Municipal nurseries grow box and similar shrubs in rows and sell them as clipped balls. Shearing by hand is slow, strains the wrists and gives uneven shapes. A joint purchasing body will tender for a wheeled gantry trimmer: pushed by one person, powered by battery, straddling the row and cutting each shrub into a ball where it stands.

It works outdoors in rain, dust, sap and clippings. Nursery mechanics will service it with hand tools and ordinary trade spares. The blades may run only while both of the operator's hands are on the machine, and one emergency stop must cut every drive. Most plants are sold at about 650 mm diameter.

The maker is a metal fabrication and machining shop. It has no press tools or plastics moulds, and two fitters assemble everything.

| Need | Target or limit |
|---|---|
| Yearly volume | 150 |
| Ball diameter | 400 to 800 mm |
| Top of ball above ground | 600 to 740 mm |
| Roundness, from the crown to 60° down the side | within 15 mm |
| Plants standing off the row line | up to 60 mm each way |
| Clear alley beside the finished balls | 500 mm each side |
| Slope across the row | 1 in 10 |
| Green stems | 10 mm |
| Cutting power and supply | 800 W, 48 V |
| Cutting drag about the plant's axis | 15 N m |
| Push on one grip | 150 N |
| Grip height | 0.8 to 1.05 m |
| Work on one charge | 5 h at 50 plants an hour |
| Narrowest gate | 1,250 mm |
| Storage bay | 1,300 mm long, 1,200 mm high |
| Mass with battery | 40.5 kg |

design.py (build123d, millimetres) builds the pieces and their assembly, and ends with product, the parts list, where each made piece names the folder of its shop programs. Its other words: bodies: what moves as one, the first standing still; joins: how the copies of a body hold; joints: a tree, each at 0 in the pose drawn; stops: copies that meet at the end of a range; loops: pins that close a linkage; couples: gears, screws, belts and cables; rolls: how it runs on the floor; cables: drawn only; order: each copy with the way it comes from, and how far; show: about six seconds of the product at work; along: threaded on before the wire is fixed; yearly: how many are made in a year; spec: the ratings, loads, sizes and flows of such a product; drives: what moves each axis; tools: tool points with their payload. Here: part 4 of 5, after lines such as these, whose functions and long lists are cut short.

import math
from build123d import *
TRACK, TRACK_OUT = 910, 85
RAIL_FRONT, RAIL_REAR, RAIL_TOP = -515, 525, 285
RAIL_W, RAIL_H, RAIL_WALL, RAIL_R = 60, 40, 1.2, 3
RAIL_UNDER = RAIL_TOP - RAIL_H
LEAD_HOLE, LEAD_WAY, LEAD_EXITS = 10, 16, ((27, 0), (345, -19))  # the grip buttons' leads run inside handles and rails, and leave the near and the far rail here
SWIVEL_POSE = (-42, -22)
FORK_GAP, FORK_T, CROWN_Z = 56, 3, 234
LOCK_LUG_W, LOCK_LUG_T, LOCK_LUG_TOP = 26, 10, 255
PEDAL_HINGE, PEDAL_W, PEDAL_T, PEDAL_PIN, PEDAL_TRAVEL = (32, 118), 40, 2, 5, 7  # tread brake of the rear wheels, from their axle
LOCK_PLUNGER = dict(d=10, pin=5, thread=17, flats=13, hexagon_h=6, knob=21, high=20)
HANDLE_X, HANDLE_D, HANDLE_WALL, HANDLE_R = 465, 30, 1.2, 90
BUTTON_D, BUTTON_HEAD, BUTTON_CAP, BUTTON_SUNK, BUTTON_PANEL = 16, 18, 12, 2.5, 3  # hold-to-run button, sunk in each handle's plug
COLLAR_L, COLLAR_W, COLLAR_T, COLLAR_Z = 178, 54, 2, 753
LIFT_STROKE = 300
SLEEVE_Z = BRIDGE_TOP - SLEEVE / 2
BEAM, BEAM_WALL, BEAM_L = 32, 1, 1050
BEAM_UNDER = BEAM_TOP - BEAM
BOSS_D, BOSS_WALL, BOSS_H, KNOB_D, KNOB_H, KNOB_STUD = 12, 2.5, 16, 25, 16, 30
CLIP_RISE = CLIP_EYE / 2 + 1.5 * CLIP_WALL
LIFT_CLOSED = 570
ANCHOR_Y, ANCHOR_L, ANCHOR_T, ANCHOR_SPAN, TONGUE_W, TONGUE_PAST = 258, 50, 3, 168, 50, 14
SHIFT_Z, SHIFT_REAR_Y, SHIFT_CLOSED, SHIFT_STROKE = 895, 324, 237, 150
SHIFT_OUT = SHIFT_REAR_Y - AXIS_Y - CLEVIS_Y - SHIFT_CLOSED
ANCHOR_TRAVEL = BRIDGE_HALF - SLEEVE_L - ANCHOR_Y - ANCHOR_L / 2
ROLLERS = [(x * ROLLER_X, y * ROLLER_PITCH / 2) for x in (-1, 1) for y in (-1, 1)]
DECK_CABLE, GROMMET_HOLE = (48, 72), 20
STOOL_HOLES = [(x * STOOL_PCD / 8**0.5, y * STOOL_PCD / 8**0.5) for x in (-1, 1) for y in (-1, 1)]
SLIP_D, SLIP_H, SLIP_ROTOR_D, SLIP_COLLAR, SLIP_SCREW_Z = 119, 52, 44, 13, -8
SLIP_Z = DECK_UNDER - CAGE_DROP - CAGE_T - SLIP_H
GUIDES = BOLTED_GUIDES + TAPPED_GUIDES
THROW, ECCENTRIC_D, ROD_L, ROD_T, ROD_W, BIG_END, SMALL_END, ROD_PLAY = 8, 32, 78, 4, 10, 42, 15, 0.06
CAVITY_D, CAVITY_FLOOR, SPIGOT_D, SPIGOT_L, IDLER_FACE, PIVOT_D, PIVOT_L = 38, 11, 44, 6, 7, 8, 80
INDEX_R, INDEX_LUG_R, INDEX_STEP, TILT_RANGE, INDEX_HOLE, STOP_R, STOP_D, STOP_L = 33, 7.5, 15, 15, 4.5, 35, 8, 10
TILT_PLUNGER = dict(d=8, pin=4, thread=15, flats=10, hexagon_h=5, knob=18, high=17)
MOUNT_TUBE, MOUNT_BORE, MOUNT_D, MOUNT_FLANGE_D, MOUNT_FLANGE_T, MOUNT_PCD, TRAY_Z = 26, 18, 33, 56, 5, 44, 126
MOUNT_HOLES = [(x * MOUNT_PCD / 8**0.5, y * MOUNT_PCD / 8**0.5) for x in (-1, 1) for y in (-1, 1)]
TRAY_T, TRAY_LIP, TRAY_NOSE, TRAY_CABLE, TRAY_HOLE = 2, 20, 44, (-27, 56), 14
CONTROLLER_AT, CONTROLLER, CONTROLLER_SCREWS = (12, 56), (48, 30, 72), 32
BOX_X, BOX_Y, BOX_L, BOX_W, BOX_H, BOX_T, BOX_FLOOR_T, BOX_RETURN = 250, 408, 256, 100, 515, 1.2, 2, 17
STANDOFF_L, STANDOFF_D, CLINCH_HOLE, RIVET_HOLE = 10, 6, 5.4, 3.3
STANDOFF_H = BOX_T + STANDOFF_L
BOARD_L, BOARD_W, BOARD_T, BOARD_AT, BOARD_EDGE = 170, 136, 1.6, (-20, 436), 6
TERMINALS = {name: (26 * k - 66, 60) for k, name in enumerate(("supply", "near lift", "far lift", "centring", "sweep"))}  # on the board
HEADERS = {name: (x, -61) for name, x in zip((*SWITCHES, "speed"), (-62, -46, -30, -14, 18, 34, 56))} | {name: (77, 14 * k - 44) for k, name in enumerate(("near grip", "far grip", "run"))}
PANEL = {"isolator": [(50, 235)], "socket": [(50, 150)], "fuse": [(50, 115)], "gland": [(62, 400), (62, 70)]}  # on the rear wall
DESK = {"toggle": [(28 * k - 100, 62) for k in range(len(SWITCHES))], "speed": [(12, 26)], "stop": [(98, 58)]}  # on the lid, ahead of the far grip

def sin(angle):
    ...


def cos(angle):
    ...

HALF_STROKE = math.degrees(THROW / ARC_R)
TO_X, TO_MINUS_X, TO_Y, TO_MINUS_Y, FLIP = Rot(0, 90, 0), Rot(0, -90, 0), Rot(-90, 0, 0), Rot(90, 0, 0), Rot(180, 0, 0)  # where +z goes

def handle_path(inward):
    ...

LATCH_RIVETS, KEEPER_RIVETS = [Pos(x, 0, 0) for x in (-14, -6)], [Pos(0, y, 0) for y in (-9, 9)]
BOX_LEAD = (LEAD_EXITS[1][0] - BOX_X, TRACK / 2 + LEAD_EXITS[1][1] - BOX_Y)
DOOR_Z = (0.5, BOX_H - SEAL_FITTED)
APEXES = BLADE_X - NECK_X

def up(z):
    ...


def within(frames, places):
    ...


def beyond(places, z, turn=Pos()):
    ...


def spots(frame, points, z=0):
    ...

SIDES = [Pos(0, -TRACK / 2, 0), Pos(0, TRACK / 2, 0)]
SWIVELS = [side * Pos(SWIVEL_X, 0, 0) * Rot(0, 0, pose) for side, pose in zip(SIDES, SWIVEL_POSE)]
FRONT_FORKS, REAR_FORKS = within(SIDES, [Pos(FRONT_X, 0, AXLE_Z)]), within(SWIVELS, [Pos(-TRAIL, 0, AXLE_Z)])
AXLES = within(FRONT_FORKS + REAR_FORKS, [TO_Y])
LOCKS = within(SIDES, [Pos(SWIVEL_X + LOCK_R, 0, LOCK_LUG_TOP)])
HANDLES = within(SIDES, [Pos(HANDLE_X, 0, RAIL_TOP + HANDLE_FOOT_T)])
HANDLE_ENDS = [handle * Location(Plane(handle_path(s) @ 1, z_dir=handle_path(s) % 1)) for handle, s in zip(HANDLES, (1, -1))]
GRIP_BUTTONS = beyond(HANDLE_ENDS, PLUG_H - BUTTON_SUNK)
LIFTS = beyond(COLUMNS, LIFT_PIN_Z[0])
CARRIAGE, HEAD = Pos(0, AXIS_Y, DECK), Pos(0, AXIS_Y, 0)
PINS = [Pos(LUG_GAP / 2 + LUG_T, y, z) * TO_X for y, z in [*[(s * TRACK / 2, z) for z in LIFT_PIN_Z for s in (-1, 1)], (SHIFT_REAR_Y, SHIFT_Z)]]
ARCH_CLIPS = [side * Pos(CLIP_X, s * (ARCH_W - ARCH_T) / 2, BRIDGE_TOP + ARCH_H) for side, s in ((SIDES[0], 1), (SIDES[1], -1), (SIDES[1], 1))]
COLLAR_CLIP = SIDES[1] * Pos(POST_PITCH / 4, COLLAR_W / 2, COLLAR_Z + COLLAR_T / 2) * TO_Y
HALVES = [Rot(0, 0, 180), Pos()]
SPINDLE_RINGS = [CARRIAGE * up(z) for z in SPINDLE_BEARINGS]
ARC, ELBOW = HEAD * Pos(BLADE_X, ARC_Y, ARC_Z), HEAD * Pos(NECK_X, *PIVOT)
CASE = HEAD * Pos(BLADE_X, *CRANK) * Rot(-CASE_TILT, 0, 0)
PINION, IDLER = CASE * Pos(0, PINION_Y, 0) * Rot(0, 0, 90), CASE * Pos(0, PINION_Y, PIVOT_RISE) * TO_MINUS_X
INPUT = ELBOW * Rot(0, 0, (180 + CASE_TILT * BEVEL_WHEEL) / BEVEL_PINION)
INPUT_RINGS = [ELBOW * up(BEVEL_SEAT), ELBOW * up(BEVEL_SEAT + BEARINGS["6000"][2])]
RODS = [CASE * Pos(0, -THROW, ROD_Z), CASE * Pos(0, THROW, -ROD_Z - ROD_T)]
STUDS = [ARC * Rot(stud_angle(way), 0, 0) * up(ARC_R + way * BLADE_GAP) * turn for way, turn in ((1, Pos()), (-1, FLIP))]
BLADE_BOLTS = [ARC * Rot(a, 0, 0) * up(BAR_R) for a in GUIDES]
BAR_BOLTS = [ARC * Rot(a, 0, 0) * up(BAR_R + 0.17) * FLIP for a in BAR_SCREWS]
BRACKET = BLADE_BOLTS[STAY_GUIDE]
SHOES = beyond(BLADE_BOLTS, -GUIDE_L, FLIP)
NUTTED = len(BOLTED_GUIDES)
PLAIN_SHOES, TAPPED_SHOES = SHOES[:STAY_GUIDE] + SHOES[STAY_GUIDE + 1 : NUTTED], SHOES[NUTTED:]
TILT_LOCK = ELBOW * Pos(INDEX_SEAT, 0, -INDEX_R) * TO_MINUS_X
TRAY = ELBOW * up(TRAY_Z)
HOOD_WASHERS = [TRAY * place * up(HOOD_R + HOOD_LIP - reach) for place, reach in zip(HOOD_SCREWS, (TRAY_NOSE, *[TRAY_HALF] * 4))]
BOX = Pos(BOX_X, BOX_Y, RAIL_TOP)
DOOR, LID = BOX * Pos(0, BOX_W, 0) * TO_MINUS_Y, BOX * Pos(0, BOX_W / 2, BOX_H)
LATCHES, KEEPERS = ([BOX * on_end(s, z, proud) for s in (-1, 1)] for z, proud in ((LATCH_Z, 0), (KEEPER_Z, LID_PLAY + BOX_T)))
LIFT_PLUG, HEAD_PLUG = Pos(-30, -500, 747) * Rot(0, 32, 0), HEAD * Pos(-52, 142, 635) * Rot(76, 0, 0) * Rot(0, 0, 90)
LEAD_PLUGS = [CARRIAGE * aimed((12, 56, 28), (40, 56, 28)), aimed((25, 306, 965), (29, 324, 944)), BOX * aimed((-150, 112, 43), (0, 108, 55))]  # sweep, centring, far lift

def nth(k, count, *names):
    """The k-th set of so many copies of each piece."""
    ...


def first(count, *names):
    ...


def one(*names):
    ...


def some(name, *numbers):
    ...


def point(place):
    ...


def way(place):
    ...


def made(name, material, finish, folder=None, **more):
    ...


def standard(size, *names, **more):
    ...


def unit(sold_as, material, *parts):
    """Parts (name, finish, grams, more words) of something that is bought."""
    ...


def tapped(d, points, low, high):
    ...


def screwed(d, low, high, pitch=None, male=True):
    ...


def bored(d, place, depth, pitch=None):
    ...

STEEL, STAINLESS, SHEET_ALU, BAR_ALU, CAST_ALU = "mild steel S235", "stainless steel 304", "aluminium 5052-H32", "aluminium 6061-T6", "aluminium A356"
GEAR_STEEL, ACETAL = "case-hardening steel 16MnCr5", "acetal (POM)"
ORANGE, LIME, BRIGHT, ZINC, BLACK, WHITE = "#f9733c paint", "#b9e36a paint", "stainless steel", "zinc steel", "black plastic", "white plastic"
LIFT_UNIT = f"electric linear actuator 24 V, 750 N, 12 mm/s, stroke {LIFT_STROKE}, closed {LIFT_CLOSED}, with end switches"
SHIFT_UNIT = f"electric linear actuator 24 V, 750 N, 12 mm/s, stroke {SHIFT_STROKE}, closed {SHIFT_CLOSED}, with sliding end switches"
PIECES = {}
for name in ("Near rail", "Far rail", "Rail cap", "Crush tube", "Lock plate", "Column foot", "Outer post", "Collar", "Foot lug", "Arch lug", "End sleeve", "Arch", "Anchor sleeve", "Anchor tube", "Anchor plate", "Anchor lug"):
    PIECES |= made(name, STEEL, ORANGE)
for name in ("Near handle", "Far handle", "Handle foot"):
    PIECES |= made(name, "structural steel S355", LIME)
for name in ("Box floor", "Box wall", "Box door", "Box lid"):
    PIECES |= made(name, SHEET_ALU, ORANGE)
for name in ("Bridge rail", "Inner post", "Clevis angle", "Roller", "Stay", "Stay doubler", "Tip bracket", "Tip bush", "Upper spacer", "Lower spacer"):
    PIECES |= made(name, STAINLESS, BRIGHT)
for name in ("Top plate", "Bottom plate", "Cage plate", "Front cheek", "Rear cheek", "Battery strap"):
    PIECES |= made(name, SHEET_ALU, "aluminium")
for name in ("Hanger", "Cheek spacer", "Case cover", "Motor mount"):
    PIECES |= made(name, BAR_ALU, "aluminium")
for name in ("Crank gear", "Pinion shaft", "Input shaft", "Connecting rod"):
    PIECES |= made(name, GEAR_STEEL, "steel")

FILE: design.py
for entry in (
    made("Lock lug", STEEL, ORANGE, threads=[bored(LOCK_PLUNGER["d"], up(LOCK_LUG_T), LOCK_LUG_T, 1)]),
    made("Knob boss", STEEL, ORANGE),
    made("Rail nut", STEEL, ZINC),
    made("Handle plug", "ASA", "#b9e36a plastic"),
    made("Post slider", ACETAL, WHITE),
    made("Slide pad", ACETAL, BLACK),
    made("Roller sleeve", "phosphor bronze", "bronze"),
    made("Spindle housing", BAR_ALU, "black"),
    made("Spindle", "steel C45", ZINC),
    made("Coupling", "steel C45", "blackened steel"),
    made("Bar block", BAR_ALU, "aluminium"),
    made("Stay bush", "steel C45", ZINC),
    made("Backing bar", "spring steel", ZINC),
    made("Upper blade", "spring steel", "steel"),
    made("Lower blade", "spring steel", "steel"),
    made("Blade bush", "stainless steel 420", BRIGHT),
    made("Blade washer", "spring steel", "steel"),
    made("Drive stud", GEAR_STEEL, "steel", set=True),
    made("Idler spacer", "brass C360", "brass"),
    made("Gear case", CAST_ALU, "aluminium"),
    made("Elbow", CAST_ALU, "aluminium"),
    made("Case gasket", "rubber NBR", "black rubber"),
    made("Felt seal", "felt", "grey felt"),
    made("Motor tray", SHEET_ALU, "aluminium"),
    made("Motor cover", "ASA", "#ffab1f plastic"),
    made("Relay board", "FR4", "green"),
    made("Strap pad", "foam", "black foam"),
    made("Slip ring pad", "foam", "black foam"),
    made("Door seal", "foam", "black foam"),
    made("Lid seal", "foam", "black foam"),
    standard("ISO4017 M12x80", "Axle bolt"),
    standard("ISO4017 M10x60", "Roller bolt", finish="blackened steel"),
    standard("ISO4017 M8x75", "Hanger bolt"),
    standard("ISO4017 M8x70", "Column bolt"),
    standard("ISO4017 M8x60", "Box bolt"),
    standard("ISO4017 M8x50", "Ear bolt"),
    standard("ISO4017 M6x110", "Cage bolt"),
    standard("ISO4017 M6x45", "Tie bolt"),
    standard("ISO4017 M6x30", "Eye bolt"),
    standard("ISO4017 M5x35", "Tip bolt"),
    standard("ISO4762 M6x20", "Block screw"),
    standard("ISO4762 M5x16", "Clevis screw"),
    standard("ISO4762 M5x12", "Neck screw"),
    standard("ISO4762 M4x35", "Gearmotor screw"),
    standard("ISO4762 M4x14", "Motor screw"),
    standard("ISO4762 M4x12", "Case screw"),
    standard("ISO4762 M4x8", "Controller screw", "Wall screw", "Board screw"),
    standard("ISO7380 M5x20", "Bracket screw"),
    standard("ISO7380 M5x16", "Blade screw"),
    standard("ISO7380 M5x8", "Guide screw"),
    standard("ISO7380 M4x10", "Cover screw"),
    standard("ISO7380 M4x8", "Door screw"),
    standard("ISO10642 M4x12", "Bar screw"),
    standard("ISO10642 M4x10", "Stop screw"),
    standard("ISO4026 M5x12", "Slip ring screw"),
    standard("ISO7040 M12", "Axle nut"),
    standard("ISO7040 M10", "Roller nut", finish="blackened steel"),
    standard("ISO7040 M8", "Stud nut", "Column nut", "Box nut", "Hanger nut", "Ear nut"),
    standard("ISO7040 M6", "Cage nut", "Tie nut", "Eye nut"),
    standard("ISO7040 M5", "Clevis nut", "Blade nut", "Tip nut"),
    standard("ISO7089 M12", "Neck washer"),
    standard("ISO7089 M10", "Roller washer"),
    standard("ISO7089 M8", "Stud washer", "Column washer", "Hanger washer"),
    standard("ISO2338 4x10", "Case dowel"),
    standard("ISO2338 10x24", "Crank pin"),
    standard("DIN6799 5", "Pin clip"),
    standard("RIVET 3x2.2", "Rivet"),
    standard("CLINCH M4", "Clinch nut", "Tray nut"),
    unit("aluminium round spacer M4 x 10, threaded, outside 8", BAR_ALU, ("Stop post", "aluminium", 1, screwed(4, 0, STOP_L, male=False))),
    unit("tapped weld stud M4 x 10, ISO 13918 IT, aluminium", SHEET_ALU, ("Wall standoff", "aluminium", 1, screwed(4, STANDOFF_L - 8, STANDOFF_L, male=False))),
    *[standard(f"BEARING {size}", f"{name} bearing inner", f"{name} bearing outer") for name, size in (("Wheel", 6201), ("Spindle", 6004), ("Crank", 6800), ("Pinion", 6901), ("Small", 688), ("Input", 6000))],
    unit("large or penny washer ISO7093 M8, 24 x 2, zinc steel", "steel", ("Ear washer", "brass", 6), ("Stay washer", ZINC, 6), ("Box washer", ZINC, 6)),
    unit("large or penny washer ISO7093 M5, 15 x 1, zinc steel", "steel", ("Tip washer", ZINC, 1.2)),
    unit("large or penny washer ISO7093 M4, 12 x 1, zinc steel", "steel", ("Cover washer", ZINC, 0.8)),
    unit("weld stud M8 x 60, ISO 13918 PT, steel 4.8, copper plated", STEEL, ("Handle stud", ZINC, 19, screwed(8, 2, 60))),
    unit("clevis pin 6 x 25, grooved for a DIN 6799 clip, zinc-plated", "steel", ("Clevis pin", ZINC, 6)),
    unit("carriage bolt M8 x 50, DIN 603, zinc-plated", "steel", ("Stay bolt", ZINC, 23, screwed(8, -50, -28))),
    unit("tapped clamping lever M8, lever 63 mm, zinc", "zinc", ("Stay lever", "black paint", 57, screwed(8, 0, 13, male=False))),
    unit("hardened dowel pin 4 m6 x 40, ISO 8734", "steel", ("Root pin", "steel", 4)),
    unit("shoulder screw ISO 7379 8 x 80, M6", "steel", ("Pivot screw", "blackened steel", 39, screwed(6, -PIVOT_L - 11, -PIVOT_L))),
    unit("spring pin ISO 8752 2.5 x 12", "spring steel", ("Spring pin", "blackened steel", 0.3)),
    unit("spring pin ISO 8752 4 x 35", "spring steel", ("Slider pin", ZINC, 2)),
    unit("parallel key DIN 6885 A 5 x 5 x 16", "steel C45", ("Key", "steel", 3)),
    unit("bore circlip DIN 472 42 x 1.75, groove 44.5 x 1.85", "spring steel", ("Circlip", "blackened steel", 5.4, {"flexible": True})),
    unit("rotary shaft seal 20 x 35 x 7, type A, nbr", "rubber NBR", ("Spindle seal", "black rubber", 8)),
    unit("grease nipple DIN 71412 A M6", "steel", ("Grease nipple", ZINC, 3, screwed(6, -5.5, 0))),
    unit("push-in cable grommet, hole 20, bore 15, grip 3", "rubber", ("Plate grommet", "black rubber", 2, {"flexible": True})),
    unit("push-in cable grommet, hole 14, bore 10, grip 2", "rubber", ("Tray grommet", "black rubber", 1, {"flexible": True})),
    unit("push-in cable grommet, hole 10, bore 6, grip 1.2", "rubber", ("Rail grommet", "black rubber", 0.5, {"flexible": True})),
    unit("edge clip for sheet of 1.5, with a cable strap", "PA66 and spring steel", ("Arch clip", BLACK, 1.5)),
    unit("edge clip for sheet of 2, with a cable strap", "PA66 and spring steel", ("Collar clip", BLACK, 1.5)),
    unit("star knob 25, M6x30 stud, DIN 6336", "PA6 and steel", ("Star knob", BLACK, 11, screwed(6, -KNOB_STUD, 0))),
    unit("momentary push switch, 16 mm bush, flush, 3 A, IP65", "plastics and brass", ("Grip button", "#b9e36a plastic", 8, screwed(BUTTON_D, -15, 0, 1)), ("Grip button cap", "#b9e36a plastic", 2), ("Grip button nut", ZINC, 2.5, screwed(BUTTON_D, 0, 3, 1, False))),
    unit("ribbed telescope bush for 35 in 40 x 1 square tube", "PA6", ("Post bush", "grey plastic", 6)),
    unit("index plunger M10x1, pin 5, travel 5, with rest position", "steel", ("Swivel lock body", ZINC, 12, screwed(10, -LOCK_PLUNGER["thread"], 0, 1)), ("Swivel lock pin", "#e0a526 plastic", 10)),
    unit("index plunger M8x1, pin 4, travel 4, no rest position", "steel", ("Tilt lock body", ZINC, 6, screwed(8, -TILT_PLUNGER["thread"], 0, 1)), ("Tilt lock pin", "#ffab1f plastic", 6)),
    unit("fixed castor fork for a 200 x 50 wheel, top plate 122 x 94", STEEL, ("Fixed castor plate", ORANGE, 330), ("Fixed fork", "black paint", 410)),
    unit("swivel castor fork with a latching tread brake, for a 200 x 50 wheel, top plate 122 x 94", STEEL, ("Swivel castor plate", ORANGE, 390), ("Swivel fork", "black paint", 520), ("Brake pedal", "black paint", 95)),
    unit("wheel 200 x 50, semi-pneumatic rubber tyre on a polypropylene hub, seats for 6201", "rubber", ("Tyre", "#4a4644 rubber", 560), ("Hub", "#1fb980 plastic", 170, {"material": "PP"})),
    unit("steel spacer sleeve 16 x 12.2 x 24", "steel", ("Hub spacer", ZINC, 16)),
    unit("steel spacer sleeve 16 x 12.2 x 6", "steel", ("Fork spacer", ZINC, 5)),
    unit(LIFT_UNIT, "aluminium, zinc and steel", ("Lift actuator", "#e9e6e8 paint", 900), ("Lift actuator cap", BLACK, 12), ("Lift actuator rod", "aluminium", 290)),
    unit(SHIFT_UNIT, "aluminium, zinc and steel", ("Centring actuator", "#e9e6e8 paint", 680), ("Centring actuator cap", BLACK, 12), ("Centring actuator rod", "aluminium", 130), ("End switch", BLACK, 3)),
    unit("planetary gear motor 24 V dc, 60 W, 150:1, 20 r/min, 15 N m", "aluminium and steel", ("Sweep gearbox", "black paint", 600, tapped(4, STOOL_HOLES, 0, 12)), ("Sweep motor", "#3273e0 paint", 800), ("Sweep motor bell", "black paint", 170), ("Sweep shaft", "steel", 60)),
    unit("through-bore slip ring, bore 20, 2 x 30 A and 2 x 5 A, with torque arm", "aluminium, copper and plastics", ("Slip ring", "#22b4e0 paint", 560), ("Slip ring rotor", "aluminium", 150, {"threads": [bored(5, up(SLIP_SCREW_Z) * half * TO_Y * up(SLIP_ROTOR_D / 2), 12) for half in HALVES]})),
    unit("straight bevel gear, module 1.25, 14 teeth, hardened", GEAR_STEEL, ("Bevel pinion", "blackened steel", 12)),
    unit("double straight bevel gear of a pole trimmer's head, module 1.25, 26 teeth, hardened", GEAR_STEEL, ("Bevel wheel", "blackened steel", 75)),
    unit("enclosed fan-cooled brushless motor 48 V, 800 W, 9000 r/min, IP65, Hall sensors and thermistor, 9-tooth spline", "aluminium, steel and copper", ("Cutter motor", "black paint", 620, tapped(4, MOUNT_HOLES, 0, 8)), ("Cutter rotor", "steel", 280), ("Cutter fan", BLACK, 10, {"material": "PA6-GF30"})),
    unit("potted brushless motor controller 48 V, 30 A, IP67, with brake, overload and overheat cut-outs", "aluminium", ("Cutter controller", "aluminium", 130, tapped(4, [(s * CONTROLLER_SCREWS / 2, 0) for s in (-1, 1)], 0, 8))),
    unit("lithium battery 48 V, 20 Ah, with protection board and thermistor", "lithium cells in a plastic case", ("Battery", BLACK, 5500)),
    unit("dc converter 48 V to 24 V, 15 A", "aluminium", ("Converter", "aluminium", 260)),
    unit("dc contactor, 50 A, coil 48 V with suppressor", "plastics and copper", ("Contactor", BLACK, 150)),
    unit("fuse holder with a 30 A, 58 V fuse", "plastics and copper", ("Fuse holder", BLACK, 30)),
    unit("sealed panel fuse holder 12 mm, with a 5 A fuse 5 x 20", "plastics and brass", ("Charging fuse", BLACK, 6, screwed(12, -10, 0, 1)), ("Charging fuse nut", BLACK, 1, screwed(12, 0, 3, 1, False))),
    unit("latching mushroom stop switch, 22 mm bush, one break contact, IP65", "plastics", ("Stop button", "yellow plastic", 35, screwed(22, -10, 0, 1)), ("Stop button head", "red plastic", 15), ("Stop button nut", BLACK, 3, screwed(22, 0, 3, 1, False))),
    unit("toggle switch 12 mm, (on)-off-(on), 10 A, sealed", "plastics and brass", ("Toggle switch", "chrome", 22, screwed(12, 0, 10, 0.75)), ("Toggle switch nut", "chrome", 2, screwed(12, 0, 3, 0.75, False))),
    unit("toggle switch 12 mm, on-off-on, 10 A, sealed", "plastics and brass", ("Selector switch", "chrome", 22, screwed(12, 0, 10, 0.75)), ("Selector switch nut", "chrome", 2, screwed(12, 0, 3, 0.75, False))),
    unit("potentiometer 100 k, linear, sealed", "steel and plastics", ("Potentiometer", ZINC, 7, screwed(7, 0, 5.5, 0.75)), ("Potentiometer nut", ZINC, 1, screwed(7, 0, 3, 0.75, False))),
    unit("push-on control knob 20, for a 6 mm D shaft", "ABS", ("Speed knob", BLACK, 4)),
    unit("battery isolator switch 19 mm, 48 V, 50 A", "plastics and copper", ("Isolator", "red plastic", 45, screwed(19, -10, 0, 1)), ("Isolator nut", ZINC, 4, screwed(19, 0, 3, 1, False))),
    unit("circular panel socket GX16, 2 poles, for the charger", "zinc", ("Charging socket", "chrome", 12, screwed(16, -10, 0, 1)), ("Charging socket nut", "chrome", 3, screwed(16, 0, 3, 1, False))),
    unit("rubber dust cap for a GX16 socket", "rubber", ("Socket cap", "black rubber", 1.5)),
    unit("cable gland M20, for 7 to 13 mm", "PA6", ("Cable gland", BLACK, 9, screwed(20, -10, 0, 1.5)), ("Cable gland nut", BLACK, 2, screwed(20, 0, 3, 1.5, False))),
    unit("keyed latching cable connector, 4 poles, 30 A", "PA6 and brass", ("Cable socket", WHITE, 10), ("Cable plug", WHITE, 8)),
    unit("sealed, keyed cable connector, 2 poles, 14 A", "PA6 and brass", ("Lead socket", BLACK, 5), ("Lead plug", BLACK, 4)),
    unit("toggle latch, 44 long", "steel", ("Latch", ZINC, 16)),
    unit("catch plate of a toggle latch", "steel", ("Keeper", ZINC, 4)),
):
    PIECES |= entry

X, Y, Z, MINUS_X, MINUS_Y, MINUS_Z = [1, 0, 0], [0, 1, 0], [0, 0, 1], [-1, 0, 0], [0, -1, 0], [0, 0, -1]
SIDE_NAMES, WHEEL_NAMES = ("near", "far"), ("near front", "far front", "near rear", "far rear")
GRIP = ("Grip button", "Grip button cap", "Grip button nut")


def sided(k, *names):
    return one(*[f"{SIDE_NAMES[k - 1].title()} {name}" for name in names])


def wheel_axle(k):
    return nth(k, 1, "Hub spacer", "Axle bolt", "Axle nut") + nth(k, 2, "Fork spacer", "Wheel bearing inner")


def side_frame(k):
    singles = nth(k, 1, "Lock lug", "Swivel lock body", "Fixed castor plate", "Fixed fork", "Swivel castor plate", "Handle foot", "Handle plug", *GRIP, "Column foot", "Collar", "Lift actuator", "Lift actuator cap", "Clevis pin", "Pin clip")
    doubles = nth(k, 2, "Rail cap", "Crush tube", "Rail grommet", "Handle stud", "Stud washer", "Stud nut", "Outer post", "Foot lug", "Column bolt", "Column washer", "Column nut", "Post bush")
    return singles + doubles + nth(k + 2, 2, "Column washer") + nth(k + 3, 2, "Crush tube") + sided(k, "rail", "handle") + wheel_axle(k)


def bridge_end(k):
    return nth(k, 2, "Inner post", "Post slider", "Slider pin", "End sleeve", "Knob boss", "Star knob", "Rail nut", "Arch lug") + nth(k, 1, "Arch", "Lift actuator rod") + nth(k + 2, 1, "Clevis pin", "Pin clip")


BOX_COPIES = [
    *one("Box floor", "Box wall", "Box door", "Door seal", "Box lid", "Lid seal", "Battery", "Converter", "Contactor", "Fuse holder", "Charging fuse", "Charging fuse nut", "Relay board", "Stop button", "Stop button head", "Stop button nut"),
    *one("Potentiometer", "Potentiometer nut", "Speed knob", "Isolator", "Isolator nut", "Charging socket", "Charging socket nut", "Socket cap"),
    *first(2, "Latch", "Keeper", "Battery strap", "Strap pad", "Cable gland", "Cable gland nut", "Selector switch", "Selector switch nut"), *first(4, "Toggle switch", "Toggle switch nut"), *first(8, "Rivet"),
    *first(6, "Door screw", "Clinch nut", "Board screw"), *first(16, "Wall standoff"), *first(10, "Wall screw"), *first(2, "Box bolt", "Box nut"), *first(4, "Box washer"), *nth(3, 2, "Crush tube"),
]
BODIES = {
    "near frame": side_frame(1) + one("Cable socket", "Cable plug"),
    "near end": bridge_end(1) + one("Arch clip"),
    "bridge": first(2, "Bridge rail"),
    "far end": bridge_end(2) + some("Arch clip", 2, 3),
    "far frame": side_frame(2) + BOX_COPIES + nth(3, 1, "Lead socket", "Lead plug") + one("Collar clip"),
    "anchor": one("Anchor tube", "Anchor plate", "Centring actuator", "Centring actuator cap") + first(2, "Anchor sleeve", "Anchor lug", "End switch") + nth(3, 2, "Knob boss", "Star knob", "Rail nut") + nth(5, 1, "Clevis pin", "Pin clip") + nth(2, 1, "Lead socket", "Lead plug"),
    "carriage": [
        *one("Top plate", "Bottom plate", "Centring actuator rod", "Spindle housing", "Circlip", "Spindle seal", "Sweep gearbox", "Sweep motor", "Sweep motor bell", "Slip ring", "Slip ring pad", "Eye bolt", "Eye nut", "Lead socket", "Lead plug"),
        *first(2, "Clevis angle", "Plate grommet", "Spindle bearing outer", "Cage plate"),
        *first(4, "Clevis screw", "Clevis nut", "Slide pad", "Roller sleeve", "Roller bolt", "Roller washer", "Roller nut", "Gearmotor screw", "Upper spacer", "Lower spacer", "Cage bolt", "Cage nut"),
    ],
    "head": [
        *one("Spindle", "Coupling", "Sweep shaft", "Slip ring rotor", "Hanger", "Front cheek", "Rear cheek", "Ear bolt", "Ear washer", "Ear nut", "Bar block", "Backing bar"),
        *one("Stay", "Stay bolt", "Neck washer", "Stay washer", "Stay lever", "Tip bracket", "Bracket screw", "Tip bush", "Tip washer", "Tip bolt", "Tip nut"),
        *one("Gear case", "Case gasket", "Case cover", "Pinion bearing outer", "Small bearing outer", "Pivot screw"), *some("Small bearing inner", 2, 3), *nth(2, 1, "Cable socket", "Cable plug", "Grease nipple"),
        *first(2, "Spindle bearing inner", "Key", "Slip ring screw", "Hanger bolt", "Hanger washer", "Hanger nut", "Stay doubler", "Root pin", "Stop post", "Stop screw", "Block screw", "Bar screw", "Case dowel", "Felt seal", "Crank bearing outer", "Idler spacer"),
        *first(3, "Tie bolt", "Guide screw"), *first(4, "Cheek spacer", "Stay bush", "Tie nut", "Blade screw"), *first(len(GUIDES), "Blade bush", "Blade washer"), *first(NUTTED, "Blade nut"), *first(6, "Case screw"),
    ],
    "elbow": [
        *one("Elbow", "Tilt lock body", "Grease nipple", "Motor mount", "Motor tray", "Tray grommet", "Cutter motor", "Cutter controller", "Motor cover"),
        *first(2, "Neck screw", "Input bearing outer", "Controller screw"), *first(4, "Motor screw"), *first(5, "Cover washer", "Cover screw", "Tray nut"),
    ],
    "tilt lock": one("Tilt lock pin"),
    "rotor": one("Cutter rotor", "Cutter fan", "Input shaft") + nth(2, 1, "Bevel pinion", "Spring pin") + first(2, "Input bearing inner"),
    "idler": one("Bevel wheel") + some("Small bearing outer", 2, 3),
    "pinion": one("Pinion shaft", "Bevel pinion", "Spring pin", "Pinion bearing inner", "Small bearing inner"),
    "crank": one("Crank gear", "Crank pin") + first(2, "Crank bearing inner"),
    "upper rod": nth(1, 1, "Connecting rod"),
    "lower rod": nth(2, 1, "Connecting rod"),
    "upper blade": one("Upper blade", "Drive stud"),
    "lower blade": ["Lower blade-1", "Drive stud-2"],
    **{f"{name} wheel": nth(k, 1, "Tyre", "Hub") + nth(k, 2, "Wheel bearing outer") for k, name in enumerate(WHEEL_NAMES, 1)},
    **{f"{name} swivel": nth(k, 1, "Swivel fork", "Lock plate") + wheel_axle(k + 2) for k, name in enumerate(SIDE_NAMES, 1)},
    **{f"{name} brake": nth(k, 1, "Brake pedal") for k, name in enumerate(SIDE_NAMES, 1)},
    **{f"{name} lock": nth(k, 1, "Swivel lock pin") for k, name in enumerate(SIDE_NAMES, 1)},
    **{f"roller {k}": nth(k, 1, "Roller") for k in range(1, 5)},
}


def joined(how, others, to):
    """Joins each of the others to one copy, or to its own of a list."""
    return [[a, b, how] for a, b in zip(others, [to] * len(others) if isinstance(to, str) else to)]


# Seams are MIG-welded, or TIG on aluminium, and with 309L filler on the stainless posts; studs are gun-welded, and crush tubes dressed flush. The castors come bare, and are greased after the coat is baked.
# Screws without a lock nut are set with medium threadlocker.
JOINS = []
for k in (1, 2):
    rail, handle, foot, arch = sided(k, "rail", "handle") + nth(k, 1, "Column foot", "Arch")
    JOINS += joined("weld", nth(k, 2, "Rail cap", "Crush tube") + nth(k + 3, 2, "Crush tube") + nth(k, 1, "Fixed castor plate", "Swivel castor plate"), rail) + joined("weld", nth(k, 2, "Handle stud"), f"Swivel castor plate-{k}")
    JOINS += joined("weld", nth(k, 1, "Lock lug", "Lock plate", "Handle foot"), [f"Rail cap-{2 * k}", f"Swivel fork-{k}", handle])
    JOINS += joined("weld", nth(k, 1, "Fixed fork"), f"Fixed castor plate-{k}")  # by the castor's maker
    JOINS += joined("weld", nth(k, 2, "Outer post", "Foot lug"), foot) + joined("weld", nth(k, 2, "Outer post"), f"Collar-{k}")
    JOINS += joined("weld", nth(k, 2, "End sleeve", "Arch lug"), arch) + joined("weld", nth(k, 2, "Inner post"), nth(k, 2, "End sleeve")[:: 3 - 2 * k])
    JOINS += joined("glue", nth(k, 1, "Handle plug"), handle) + joined("snap", nth(k, 2, "Rail grommet"), rail)
JOINS += joined("weld", first(6, "Knob boss"), first(4, "End sleeve") + first(2, "Anchor sleeve"))
JOINS += joined("weld", first(2, "Anchor sleeve") + one("Anchor plate"), "Anchor tube-1") + joined("weld", first(2, "Anchor lug"), "Anchor plate-1")
JOINS += joined("weld", nth(3, 2, "Crush tube"), "Far rail-1") + joined("weld", one("Box floor") + first(16, "Wall standoff"), "Box wall-1")
JOINS += joined("weld", first(2, "Stay doubler"), "Stay-1") + joined("clamp", first(3, "Arch clip") + one("Collar clip"), some("Arch", 1, 2, 2) + ["Collar-2"])
JOINS += joined("press", first(4, "Post bush", "Slider pin", "Slider pin"), first(4, "Outer post", "Inner post", "Post slider"))
JOINS += joined("press", first(8, "Wheel bearing outer"), [f"Hub-{k // 2 + 1}" for k in range(8)])
JOINS += joined("press", first(2, "Spindle bearing inner"), "Spindle-1") + joined("press", one("Spindle seal") + first(2, "Spindle bearing outer"), "Spindle housing-1")
JOINS += joined("press", first(2, "Case dowel", "Root pin") + one("Crank bearing outer", "Pinion bearing outer"), "Gear case-1")
JOINS += joined("press", ["Crank bearing outer-2", "Small bearing outer-1"], "Case cover-1") + joined("press", some("Small bearing outer", 2, 3), "Bevel wheel-1")
JOINS += joined("press", one("Crank pin", "Pinion bearing inner", "Speed knob", "Socket cap"), one("Crank gear", "Pinion shaft", "Potentiometer", "Charging socket")) + joined("press", first(2, "Input bearing inner"), "Input shaft-1")
JOINS += joined("press", first(2, "Spring pin") * 2, one("Pinion shaft", "Input shaft") + first(2, "Bevel pinion")) + joined("stake", first(2, "Drive stud"), one("Upper blade", "Lower blade"))
JOINS += joined("glue", first(2, "Strap pad") + one("Slip ring pad", "Door seal", "Lid seal"), first(2, "Battery strap") + one("Cage plate", "Box door", "Box lid"))
JOINS += joined("press", first(6, "Clinch nut"), "Box wall-1") + joined("press", first(5, "Tray nut"), "Motor tray-1") + joined("snap", first(2, "Plate grommet") + one("Tray grommet"), one("Top plate", "Bottom plate", "Motor tray"))


def joint(name, kind, on, moves, place, axis=None, **more):
    return {"name": name, "type": kind, "on": on, "moves": moves, "at": point(place), "axis": axis or way(place), **more}


# The ball's size is set by swinging the stay to a tick on the rear cheek (BALL_SWINGS) and drawing its lever tight; for 400, the tip goes in the stay's second hole.
JOINTS = [
    joint("near lift", "slide", "near frame", "near end", LIFTS[0] * up(LIFT_CLOSED), range=[0, LIFT_STROKE]),
    # Balls over 740, and the whole centring stroke round a ball of 668, need a wider track
    joint("near track", "slide", "near end", "bridge", Pos(0, -TRACK / 2, SLEEVE_Z), Y, range=[0, TRACK_OUT], holds_by=["Rail nut-2", "Bridge rail-2"]),
    joint("track", "slide", "bridge", "far end", Pos(0, TRACK / 2, SLEEVE_Z), Y, range=[0, TRACK_OUT], holds_by=["Rail nut-4", "Bridge rail-1"]),
    joint("far lift", "slide", "far end", "far frame", LIFTS[1] * up(LIFT_CLOSED), MINUS_Z, range=[0, LIFT_STROKE]),
    joint("anchor", "slide", "bridge", "anchor", Pos(0, ANCHOR_Y, SLEEVE_Z), Y, range=[0, ANCHOR_TRAVEL], holds_by=["Rail nut-5", "Bridge rail-1"]),  # at its far end the stroke is 75 each way
    # The head sweeps a radius of 372 at this ball size. On the narrow track the end switches are slid in to SHIFT_LIMITS, which keeps it off the frames
    joint("centring", "slide", "anchor", "carriage", HEAD * up(SHIFT_Z), Y, range=[SHIFT_OUT - SHIFT_STROKE, SHIFT_OUT], after={"near track": TRACK_OUT, "track": TRACK_OUT, "anchor": ANCHOR_TRAVEL}),
    joint("sweep", "hinge", "carriage", "head", SPINDLE_RINGS[0]),
    joint("tilt lock", "slide", "elbow", "tilt lock", TILT_LOCK, range=[0, TILT_PLUNGER["pin"]]),
    joint("tilt", "hinge", "head", "elbow", ELBOW, MINUS_X, range=[0, TILT_RANGE], after={"tilt lock": TILT_PLUNGER["pin"]}, holds_by=one("Tilt lock pin", "Front cheek")),
    joint("cutter", "hinge", "head", "crank", CASE),
    joint("pinion", "hinge", "head", "pinion", PINION),
    joint("idler", "hinge", "head", "idler", IDLER * up(APEXES / 2)),
    joint("rotor", "hinge", "elbow", "rotor", INPUT_RINGS[1]),
    joint("upper rod", "hinge", "crank", "upper rod", RODS[0] * up(ROD_T / 2)),
    joint("lower rod", "hinge", "crank", "lower rod", RODS[1] * up(ROD_T / 2)),
    joint("upper blade", "hinge", "head", "upper blade", ARC, X, range=[-2 * HALF_STROKE, 0]),
    joint("lower blade", "hinge", "head", "lower blade", ARC, X, range=[0, 2 * HALF_STROKE]),
    *[joint(f"{name} swivel", "hinge", f"{name} frame", f"{name} swivel", place * up(CROWN_Z)) for name, place in zip(SIDE_NAMES, SWIVELS)],
    *[joint(f"{name} lock", "slide", f"{name} frame", f"{name} lock", place, range=[-LOCK_PLUNGER["pin"], 0], after={f"{name} swivel": -180 - pose}, holds_by=nth(k, 1, "Swivel lock pin", "Swivel lock body")) for k, (name, place, pose) in enumerate(zip(SIDE_NAMES, LOCKS, SWIVEL_POSE), 1)],
    *[joint(f"{name} brake", "hinge", f"{name} swivel", f"{name} brake", place * Pos(PEDAL_HINGE[0], 0, PEDAL_HINGE[1]) * TO_MINUS_Y, range=[0, PEDAL_TRAVEL], holds_by=nth(k, 1, "Brake pedal", "Swivel fork")) for k, (name, place) in enumerate(zip(SIDE_NAMES, REAR_FORKS), 1)],
    *[joint(f"{name} wheel", "hinge", on, f"{name} wheel", place) for name, on, place in zip(WHEEL_NAMES, ("near frame", "far frame", "near swivel", "far swivel"), AXLES)],
    *[joint(f"roller {k}", "hinge", "carriage", f"roller {k}", place) for k, place in enumerate(spots(HEAD, ROLLERS, BEAM_UNDER + BEAM / 2), 1)],
]


def put(copies, come=None, travel=30, **more):
    return {"put": copies, **({"from": come, "travel": travel} if come else {}), **more}


def group(name, *steps):
    return {"group": name, "steps": list(steps)}


def bearing(name, k):
    return nth(k, 1, f"{name} bearing inner", f"{name} bearing outer")


def in_turn(name, places, travel, start=1):
    """One step a copy, each along its own axis."""
    return [put([f"{name}-{k}"], way(place), travel) for k, place in enumerate(places, start)]


def wheel_steps(k):
    out, back, name = way(AXLES[k - 1]), way(AXLES[k - 1] * FLIP), f"wheel {k}"
    return [
        group(name, put(nth(k, 1, "Hub", "Tyre")), put(bearing("Wheel", 2 * k - 1), back), put(nth(k, 1, "Hub spacer"), out, 40), put(bearing("Wheel", 2 * k), out), put([f"Fork spacer-{2 * k - 1}"], back), put([f"Fork spacer-{2 * k}"], out)),
        put([f"@{name}"], MINUS_Z, 130), put(nth(k, 1, "Axle bolt"), out, 85), put(nth(k, 1, "Axle nut"), back),
    ]


def pin_steps(k):
    return [put(nth(k, 1, "Clevis pin"), X, 26), put(nth(k, 1, "Pin clip"), way(PINS[k - 1] * TO_MINUS_X), 10)]


def end_group(k):
    return group(
        f"bridge end {k}", put(nth(k, 1, "Arch")), put(nth(k, 2, "End sleeve"), MINUS_Z), put(nth(k, 2, "Inner post"), MINUS_Z, 40), put(nth(k, 2, "Arch lug"), Z, 40), put(nth(k, 2, "Knob boss"), Z),
        put(nth(k, 2, "Post bush"), MINUS_Z, 460), put(nth(k, 2, "Post slider"), MINUS_Z), put(nth(k, 2, "Slider pin"), X, 40),
    )


def side_steps(k):
    s, rear = 2 * k - 3, f"Rail cap-{2 * k}"
    swing = {"at": [0, s * TRACK / 2, COLLAR_Z], "axis": X, "angle": 10 * s}
    return [
        group(f"swivel {k}", put(nth(k, 1, "Swivel castor plate", "Swivel fork", "Brake pedal")), put(nth(k, 1, "Lock plate"), way(SWIVELS[k - 1] * TO_MINUS_Y), 100), put(nth(k, 2, "Handle stud"), Z)),
        put(sided(k, "rail")), put(nth(k, 2, "Crush tube") + nth(k + 3, 2, "Crush tube") + nth(3, 2, "Crush tube") * (k - 1), Z, 45), put([f"Rail cap-{2 * k - 1}"], MINUS_X), put([rear], X), put(nth(k, 1, "Lock lug"), X),
        put(nth(k, 1, "Fixed castor plate", "Fixed fork"), MINUS_Z), put([f"@swivel {k}"], MINUS_Z, 65), put(nth(k, 2, "Rail grommet"), Z),
        group(f"column {k}", put(nth(k, 1, "Column foot")), put(nth(k, 2, "Foot lug"), Z), put(nth(k, 2, "Outer post"), Z), put(nth(k, 1, "Collar"), Z, 50)),
        put([f"@column {k}"], Z), put(nth(k, 2, "Column washer"), MINUS_Z), put(nth(k, 2, "Column bolt"), MINUS_Z, 75), put(nth(k + 2, 2, "Column washer"), Z), put(nth(k, 2, "Column nut"), Z),
        group(
            f"handle {k}", put(nth(k, 1, "Handle foot")), put(sided(k, "handle"), Z),
            group(f"grip {k}", put(nth(k, 1, "Handle plug")), put(nth(k, 1, GRIP[2]), way(HANDLE_ENDS[k - 1] * FLIP)), put(nth(k, 1, *GRIP[:2]), way(HANDLE_ENDS[k - 1]), 40)), put([f"@grip {k}"], way(HANDLE_ENDS[k - 1]), 40),
        ),
        put([f"@handle {k}"], Z), put(nth(k, 2, "Stud washer"), Z), put(nth(k, 2, "Stud nut"), Z),
        *wheel_steps(k), *wheel_steps(k + 2), put(nth(k, 1, "Swivel lock body", "Swivel lock pin"), Z),
        put(nth(k, 1, "Lift actuator", "Lift actuator cap", "Lift actuator rod"), [0, s * sin(10), -cos(10)], 140, turn=swing), *pin_steps(k),
        end_group(k), put([f"@bridge end {k}"], Z, 480), *pin_steps(k + 2),
    ]


BOX_STEPS = [
    group(
        "box", put(one("Box floor")), put(one("Box wall"), Z), put(first(16, "Wall standoff"), Y, 90), put(first(6, "Clinch nut"), MINUS_Y, 10),
        put(one("Isolator", "Charging socket", "Charging fuse") + first(2, "Cable gland"), X, 40), put(one("Isolator nut", "Charging socket nut", "Charging fuse nut") + first(2, "Cable gland nut"), MINUS_X, 50), put(one("Socket cap"), X),
        put(one("Converter", "Contactor", "Fuse holder", "Relay board"), Y, 100), put(some("Wall screw", *range(5, 11)) + first(6, "Board screw"), Y, 12),
        group(
            "lid", put(one("Box lid")), *in_turn("Keeper", KEEPERS, 10), *in_turn("Rivet", within(KEEPERS, KEEPER_RIVETS), 10, 5), put(one("Lid seal"), MINUS_Z), put(one("Stop button", "Stop button head"), Z, 50), put(one("Stop button nut"), MINUS_Z, 50),
            put(first(4, "Toggle switch") + first(2, "Selector switch") + one("Potentiometer"), MINUS_Z, 55), put(first(4, "Toggle switch nut") + first(2, "Selector switch nut") + one("Potentiometer nut"), Z), put(one("Speed knob"), Z),
        ),
        put(["@lid"], Z, 50), *in_turn("Latch", LATCHES, 15), *in_turn("Rivet", within(LATCHES, LATCH_RIVETS), 10),
    ),
    put(["@box"], Z), put(first(2, "Box washer"), MINUS_Z, 10), put(first(2, "Box bolt"), MINUS_Z, 65),
    *[put([copy], path=[[0, 0, 26], [-30 * s, 0, 0], [0, 73, 0]]) for copy, s in zip(nth(2, 2, "Box washer") + first(2, "Box nut"), (-1, 1) * 2)],
    *[group(f"strap {k}", put(nth(k, 1, "Battery strap")), put(nth(k, 1, "Strap pad"), MINUS_Y, 80)) for k in (1, 2)],
    put(one("Battery"), Y, 100), put(["@strap 1"], Y, 100), put(["@strap 2"], Y, 100), put(first(4, "Wall screw"), Y, 12),
    group("door", put(one("Box door")), put(one("Door seal"), MINUS_Y)),
    put(["@door"], path=[[0, 25 * sin(4), -25 * cos(4)], [0, 30, 0]], turn={"at": point(DOOR * Pos(0, DOOR_Z[1], 0)), "axis": X, "angle": 4}), put(first(6, "Door screw"), Y),
]
CARRIAGE_STEPS = [
    group("spindle", put(one("Spindle")), put(bearing("Spindle", 1), MINUS_Z, 200), put(bearing("Spindle", 2), Z, 40), put(one("Key"), X)),
    put(one("Spindle housing")), put(["@spindle"], Z, 290), put(one("Circlip"), Z, 50), put(one("Spindle seal"), MINUS_Z, 190), put(one("Coupling"), Z, 50),
    group("gearmotor", put(one("Sweep gearbox", "Sweep motor", "Sweep motor bell", "Sweep shaft")), put(["Key-2"], X)), put(["@gearmotor"], Z),
    group("top plate", put(one("Top plate")), put(first(2, "Clevis angle"), Z), put(first(4, "Clevis screw"), Z, 15), put(first(4, "Clevis nut"), MINUS_Z), put(one("Plate grommet"), Z)),
    put(["@top plate"], MINUS_Z, 300), put(first(4, "Gearmotor screw"), MINUS_Z, 40),
    put(first(2, "Slide pad"), MINUS_Z), put(first(4, "Roller sleeve"), MINUS_Z), put(first(4, "Roller"), MINUS_Z, 40), put(nth(2, 2, "Slide pad"), MINUS_Z),
    group(
        "cage", put(one("Bottom plate")), put(["Plate grommet-2"], Z), put(first(4, "Upper spacer"), MINUS_Z), put(one("Cage plate"), MINUS_Z), put(one("Slip ring pad"), MINUS_Z), put(one("Slip ring", "Slip ring rotor"), MINUS_Z),
        put(first(4, "Lower spacer"), MINUS_Z), put(["Cage plate-2"], MINUS_Z), put(first(4, "Cage bolt"), MINUS_Z, 115), put(first(4, "Cage nut"), Z),
    ),
    put(["@cage"], MINUS_Z, 240), put(first(4, "Roller bolt"), MINUS_Z, 65), put(first(4, "Roller washer"), Z), put(first(4, "Roller nut"), Z),
    put(["Slip ring screw-1"], MINUS_Y, 15), put(["Slip ring screw-2"], Y, 15),
]
UNDER, OVER = way(CASE * FLIP), way(CASE)

CUTTER_STEPS = [
    group("pinion", put(one("Pinion shaft")), put(bearing("Pinion", 1), OVER), put(one("Bevel pinion"), OVER), put(one("Spring pin"), way(PINION * TO_X))),
    group("crank", put(one("Crank gear")), put(one("Crank pin"), OVER)),
    group("upper blade", put(one("Upper blade")), put(["Drive stud-1"], way(STUDS[0]))), group("lower blade", put(one("Lower blade")), put(["Drive stud-2"], way(STUDS[1]))),
    group("cover", put(one("Case cover")), put(bearing("Crank", 2), OVER), put(bearing("Small", 1), OVER), put(["Grease nipple-2"], UNDER)),
    put(one("Gear case")), put(bearing("Crank", 1), UNDER), put(first(2, "Case dowel"), UNDER), put(["Root pin-1"], X, 50), put(["@pinion"], UNDER, 55), put(["Connecting rod-1"], UNDER), put(["@crank"], UNDER),
    put(["Felt seal-1"], UNDER), put(["@upper blade"], UNDER), put(["@lower blade"], path=[[v * 20 for v in way(ARC * Rot(45, 0, 0) * FLIP)], [0, 0, -20]]), put(["Root pin-2"], X, 50), put(["Connecting rod-2"], UNDER), put(["Felt seal-2"], UNDER),
    put(one("Case gasket"), UNDER), put(["@cover"], UNDER), put(first(6, "Case screw"), UNDER),
    group("bar", put(one("Backing bar")), put(one("Bar block"), Z), *in_turn("Bar screw", BAR_BOLTS, 15)), put(["@bar"], way(ARC * Rot(45, 0, 0)), 40), put(one("Tip bracket"), way(BRACKET)),
    *in_turn("Blade bush", SHOES, 25), *in_turn("Blade washer", SHOES, 25), *in_turn("Guide screw", TAPPED_SHOES, 25),
    *in_turn("Blade screw", PLAIN_SHOES, 25), put(one("Bracket screw"), way(BRACKET * FLIP), 25), *in_turn("Blade nut", BLADE_BOLTS[:NUTTED], 14),
    put(one("Rear cheek"), X), put(first(2, "Block screw") + one("Ear bolt"), X, 55),
]
# The bolts go in first, and spacers, bushes and the idler are threaded onto them
HEAD_STEPS = [
    put(one("Hanger"), MINUS_Z, 110), put(first(2, "Hanger washer"), MINUS_X), put(first(2, "Hanger bolt"), MINUS_X, 80),
    group("front cheek", put(one("Front cheek")), put(first(2, "Stop screw"), X), put(first(2, "Stop post"), MINUS_X)), put(["@front cheek"], X, 65),
    put(one("Neck washer"), MINUS_X), put(first(3, "Tie bolt") + one("Stay bolt"), MINUS_X, 60), put(first(4, "Cheek spacer") + nth(2, 2, "Stay bush"), X, 50),
    group("stay", put(one("Stay")), put(["Stay doubler-1"], MINUS_X), put(["Stay doubler-2"], X), put(one("Tip bush"), X), put(one("Tip washer"), MINUS_X), put(one("Tip bolt"), MINUS_X, 40)),
    put(["@stay"], X, 45), put(first(2, "Stay bush"), X, 35), group("cutter", *CUTTER_STEPS), put(["@cutter"], X, 65),
    put(one("Ear washer"), MINUS_X), put(one("Ear nut"), MINUS_X), put(first(2, "Hanger nut") + first(3, "Tie nut") + one("Tip nut", "Stay washer"), X), put(one("Stay lever"), X),
    group(
        "elbow", group("input", put(one("Input shaft")), put(bearing("Input", 2), MINUS_Z), put(bearing("Input", 1), MINUS_Z), put(["Bevel pinion-2"], MINUS_Z), put(["Spring pin-2"], way(INPUT * TO_X))),
        group(
            "cutter motor", group("tray", put(one("Motor tray")), *in_turn("Tray nut", beyond(HOOD_WASHERS, 0, FLIP), 10)), put(one("Motor mount")), put(["@tray"], Z), put(one("Tray grommet"), Z), put(one("Cutter motor", "Cutter rotor", "Cutter fan"), Z), put(first(4, "Motor screw"), MINUS_Z, 100),
            put(one("Cutter controller"), Z), put(first(2, "Controller screw"), MINUS_Z), put(one("Motor cover"), Z, 100), *in_turn("Cover washer", HOOD_WASHERS, 10), *in_turn("Cover screw", HOOD_WASHERS, 12),
        ),
        group("idler", put(one("Bevel wheel")), put(bearing("Small", 2), X), put(bearing("Small", 3), MINUS_X)),
        put(one("Elbow")), put(["@input"], Z, 90), put(["@cutter motor"], Z, 85), put(first(2, "Neck screw") + one("Grease nipple"), MINUS_X), put(one("Tilt lock body", "Tilt lock pin"), MINUS_X),
        put(one("Pivot screw"), MINUS_X, 95), put(["Idler spacer-2"], X, 85), put(["@idler"], X, 70), put(["Idler spacer-1"], X, 40),
    ),
    put(["@elbow"], MINUS_X, 60), put(["Tie nut-4"], X),
]
ORDER = [
    *side_steps(1),
    group(
        "bridge", put(first(2, "Bridge rail")), group("carriage", *CARRIAGE_STEPS), put(["@carriage"], Y, 700),
        group("anchor", put(one("Anchor tube")), put(first(2, "Anchor sleeve"), Z, 40), put(one("Anchor plate"), Z), put(first(2, "Anchor lug") + nth(3, 2, "Knob boss"), Z)), put(["@anchor"], Y, 330),
        put(one("Centring actuator", "Centring actuator cap", "Centring actuator rod") + first(2, "End switch"), Z), *pin_steps(5), put(one("Eye bolt"), X, 35), put(one("Eye nut"), MINUS_X, 15),
    ),
    put(["@bridge"], Y, 210),
    group("far side", *side_steps(2), *BOX_STEPS), put(["@far side"], Y, 210),
    *[step for k, come, travel in ((3, Y, 320), (2, Y, 190), (1, MINUS_Y, 190)) for step in (put(nth(k, 2, "Rail nut"), come, travel), put(nth(k, 2, "Star knob"), Z, 35))],
    *HEAD_STEPS,
    put(first(3, "Arch clip"), Z, 10), put(one("Collar clip"), Y, 10),
    put(one("Cable socket", "Cable plug"), MINUS_Y), put(nth(2, 1, "Cable socket", "Cable plug"), MINUS_X), *[put(nth(k, 1, "Lead socket", "Lead plug"), come) for k, come in enumerate((Z, X, Y), 1)],
]


def cable(d, finish, *legs):
    """A cable through legs of (body, frame, points)."""
    stops = [(body, (frame * Pos(*p)).position) for body, frame, points in legs for p in points]
    ways = [((stops[min(k + 1, len(stops) - 1)][1] - stops[k][1]).normalized() if k + 1 < len(stops) else Vector()) + ((stops[k][1] - stops[k - 1][1]).normalized() if k else Vector()) for k in range(len(stops))]
    return {"d": d, "finish": finish, "through": [[body, [round(v, 1) for v in p], [round(v, 3) for v in w.normalized()]] for (body, p), w in zip(stops, ways)]}


def wire(d, colour, *points):
    return cable(d, f"{colour} plastic", ("far frame", BOX, points))


def on_board(place, proud=0):
    return BOARD_AT[0] + place[0], STANDOFF_H + BOARD_T + proud, BOARD_AT[1] - place[1]


def through_clip(clip, way=1):
    return clip, [(0, -6 * way, CLIP_RISE), (0, 6 * way, CLIP_RISE)]


def grip_lead(k, *onward):
    """From a grip button down the handle and along the inside of the rail, past the crush tubes, and out through its top."""
    body, (x, y), path, low = f"{SIDE_NAMES[k]} frame", LEAD_EXITS[k], handle_path(1 - 2 * k), RAIL_UNDER + RAIL_H / 2
    in_handle = [tuple(path @ (n / 20)) for n in (*range(18, 8, -1), 1)]
    in_rail = [(HANDLE_X, 0, RAIL_TOP), (HANDLE_X - 5, -5, low + 4), (HANDLE_X - 22, -15, low), (HANDLE_X - 45, -17, low), (x + 50, -17, low), (x + 20, (y - 10) / 1.5, low), (x + 4, y, low + 6), (x, y, RAIL_TOP)]
    return cable(4, SHEATH, (body, GRIP_BUTTONS[k], [(0, 0, -31)]), (body, HANDLES[k], in_handle), (body, SIDES[k], in_rail), *[(body, *leg) for leg in onward])


WORLD, SHEATH, BRANCH = Pos(), "black rubber", (24, 372, 914)
PLUG_END, SOCKET_END = [(0, 0, 18)], [(0, 0, -30)]
LOOM_END, FAR_END = [(BOX_L / 2 - 8, *place) for place in PANEL["gland"]]
COIL = [(10 + 11 * sin(90 * k), -545 - 11 * cos(90 * k), 868 - 1.9 * k) for k in range(1, 45)]
CONDUIT_FOOT = (-36, -516, 335)
TIED_LOOP = [(-22 - 1.2 * k, 62 + 38 * sin(45 * k), 611 + 38 * cos(45 * k)) for k in range(1, 10)]
LOOP_TIE = HEAD * Pos((Vector(TIED_LOOP[0]) + Vector(TIED_LOOP[-1])) / 2) * Rot(45, 0, 0)
STOP_FOOT, POT = (*DESK["stop"][0], BOX_H + BOX_T - 47), DESK["speed"][0]
CORES = [(-1, "brown"), (0, "red"), (1, "blue")]
CABLES = [
    # Loom: far box, along its door to the collar's clip, a hanging loop for the lift, the far arch's clips, a bow for centring and track, carriage, slip ring
    cable(
        11, SHEATH, ("far frame", BOX, [LOOM_END, (156, 62, 400), (181, 72, 401), (191, 97, 403), (181, 122, 407), (156, 132, 412), (80, 116, 432), (0, 108, 452), (-125, 111, 496), (-190, 98, 518)]),
        ("far frame", *through_clip(COLLAR_CLIP)), ("far frame", WORLD, [(24, 492, 600)]),
        ("far end", WORLD, [(0, 500, 480), (-60, 508, 450), (-107, 520, 551), (-81, 520, 670), (-45, 520, 781), (-8, 532, 868)]),
        *[("far end", *through_clip(clip, -1)) for clip in ARCH_CLIPS[:0:-1]], ("far end", WORLD, [BRANCH]),
        ("bridge", WORLD, [(95, 325, 912), (170, 300, 865), (215, 240, 838), (200, 175, 846), (140, 150, 892)]),
        ("carriage", CARRIAGE, [(80, 158, 58), (48, 125, 62), (*DECK_CABLE, 12), (*DECK_CABLE, -48), (44, 92, -84), (14, 90, -108), (0, SLIP_D / 2, -110)]),
    ),
    # Its branch to the sweep motor
    cable(9, SHEATH, ("carriage", CARRIAGE, [(80, 158, 58), (76, 102, 42), (62, 64, 30)]), ("carriage", LEAD_PLUGS[0], PLUG_END)),
    cable(9, SHEATH, ("carriage", LEAD_PLUGS[0], SOCKET_END), ("carriage", CARRIAGE, [(-33, 66, 52), (-38, 78, 100), (-42, 60, 142), (-33, 23, 159)])),
    # Its branch to the centring actuator
    cable(5, SHEATH, ("far end", WORLD, [BRANCH]), ("bridge", WORLD, [(62, 376, 950), (66, 364, 912), (38, 338, 928)]), ("anchor", LEAD_PLUGS[1], PLUG_END)),
    cable(5, SHEATH, ("anchor", LEAD_PLUGS[1], SOCKET_END), ("anchor", WORLD, [(16, 272, 990), (8, 262, 974), (0, 262, 952)])),
    # Its branch to the near lift and the near grip runs from arch to arch clear of the carriage's moves; a bow beside the loom's gives for the track, the coil for the stroke
    cable(
        10, SHEATH, ("far end", WORLD, [BRANCH]),
        ("bridge", WORLD, [(95, 332, 924), (190, 302, 880), (246, 236, 852), (240, 146, 860), (170, 60, 888), (56, -92, 886), (24, -200, 884), (10, -323, 886)]),
        ("near end", *through_clip(ARCH_CLIPS[0], -1)), ("near end", WORLD, [(10, -458, 902)]),
    ),
    cable(6.5, SHEATH, ("near end", WORLD, [(10, -458, 902), (10, -525, 899), (8, -555, 884), *COIL]), ("near frame", WORLD, [(-6, -524, 781)]), ("near frame", LIFT_PLUG, [(0, 0, 36), (0, 0, 18)])),
    cable(9, SHEATH, ("near frame", LIFT_PLUG, [(0, 0, -30), (0, 0, -48)]), ("near frame", WORLD, [(-50, -512, 640), (-42, -521, 520), (-40, -522, 380), CONDUIT_FOOT, (-20, -505, 322)])),
    # Grip buttons: the near one's lead goes up the lift's conduit, the far one's through the floor of the box
    grip_lead(0, (WORLD, [(26, -460, 297), (16, -482, 301), (-12, -500, 303), (-32, -510, 314), CONDUIT_FOOT])),
    grip_lead(1, (BOX, [(*BOX_LEAD, 14), (104, 36, 50), (117, 20, 110), (117, 18, 300), (100, 24, 420), on_board((HEADERS["far grip"][0] + 10, HEADERS["far grip"][1]), 22), on_board(HEADERS["far grip"], 1)])),
    # Far lift
    cable(7, SHEATH, ("far frame", BOX, [FAR_END, (160, 62, 70), (184, 84, 68), (156, 106, 64), (0, 106, 55)]), ("far frame", LEAD_PLUGS[2], PLUG_END)),
    cable(7, SHEATH, ("far frame", LEAD_PLUGS[2], SOCKET_END), ("far frame", BOX, [(-205, 104, 39), (-230, 93, 37)])),
    # Head: slip ring, a tied loop for the tilt, plug, controller, motor
    cable(9, SHEATH, ("head", HEAD, [(-17, 8, SLIP_Z - SLIP_COLLAR), (-24, 22, 690), (-22, 44, 662), *TIED_LOOP, (-47, 107, 640)]), ("head", HEAD_PLUG, PLUG_END)),
    cable(2, WHITE, ("head", LOOP_TIE, [*[(-11 * cos(45 * k), -6.5 * sin(45 * k), 0) for k in range(9)], (-13, -12, -10), (-13, -24, -22)])),  # the tie round the loop
    cable(9, SHEATH, ("head", HEAD_PLUG, [(0, 0, -30), (0, 0, -50)]), ("elbow", ELBOW, [(-36, 30, 62), (-28, 54, 88), (*TRAY_CABLE, TRAY_Z - 8), (*TRAY_CABLE, TRAY_Z + 22), (CONTROLLER_AT[0] - CONTROLLER[0] / 2, CONTROLLER_AT[1], TRAY_Z + 52)])),
    cable(6, SHEATH, ("elbow", TRAY, [(30, CONTROLLER_AT[1] - CONTROLLER[1] / 2, 52), (31, 32, 38), (28, 28, 18), (22, 22, 8)])),
    # 48 V in the box
    wire(4, "red", (56, 41, 254), (52, 50, 270), (46, 42, 285)),
    wire(4, "red", (24, 42, 285), (30, 62, 272), (75, 60, 262), (98, 50, 243)),
    wire(4, "red", (98, 58, 235), (96, 78, 255), (70, 86, 300), (46, 70, 325)),
    wire(4, "red", (24, 70, 325), (6, 78, 312), (-6, 56, 272), (-20, 34, 258), (-30, 28, 271)),
    wire(4, "red", (24, 70, 325), (38, 88, 345), (80, 80, 385), LOOM_END),
    wire(4, "black", (44, 41, 254), (10, 44, 256), (-40, 32, 254), (-50, 28, 271)),
    wire(4, "black", (44, 47, 254), (66, 74, 266), (104, 74, 320), (102, 68, 380), LOOM_END),
    wire(3, "red", (112, 50, 146), (104, 50, 136), (104, 50, 119.5)),
    wire(3, "red", (98, 50, 115), (92, 44, 126), (92, 40, 190), (93, 34, 246), (76, 38, 257), (63, 41, 250)),
    wire(3, "black", (112, 46, 150), (96, 30, 164), (92, 24, 248), (66, 28, 262), (50, 34, 250)),
    # Stop circuit, in 2.5 mm2 to suit the fuse
    wire(3.5, "orange", (46, 70, 325), (66, 74, 390), (96, 66, 448), (STOP_FOOT[0], STOP_FOOT[1] + 3, STOP_FOOT[2])),
    wire(3.5, "orange", (STOP_FOOT[0], STOP_FOOT[1] - 3, STOP_FOOT[2]), (92, 52, 440), (60, 52, 372), (44, 50, 346)),
    wire(3.5, "black", (35, 50, 304), (38, 56, 292), (40, 56, 272), (42, 44, 254)),
    # 24 V to the board, and from it to the four motors
    wire(5, "grey", (-80, 28, 345), (-86, 24, 358), on_board(TERMINALS["supply"], 2)),
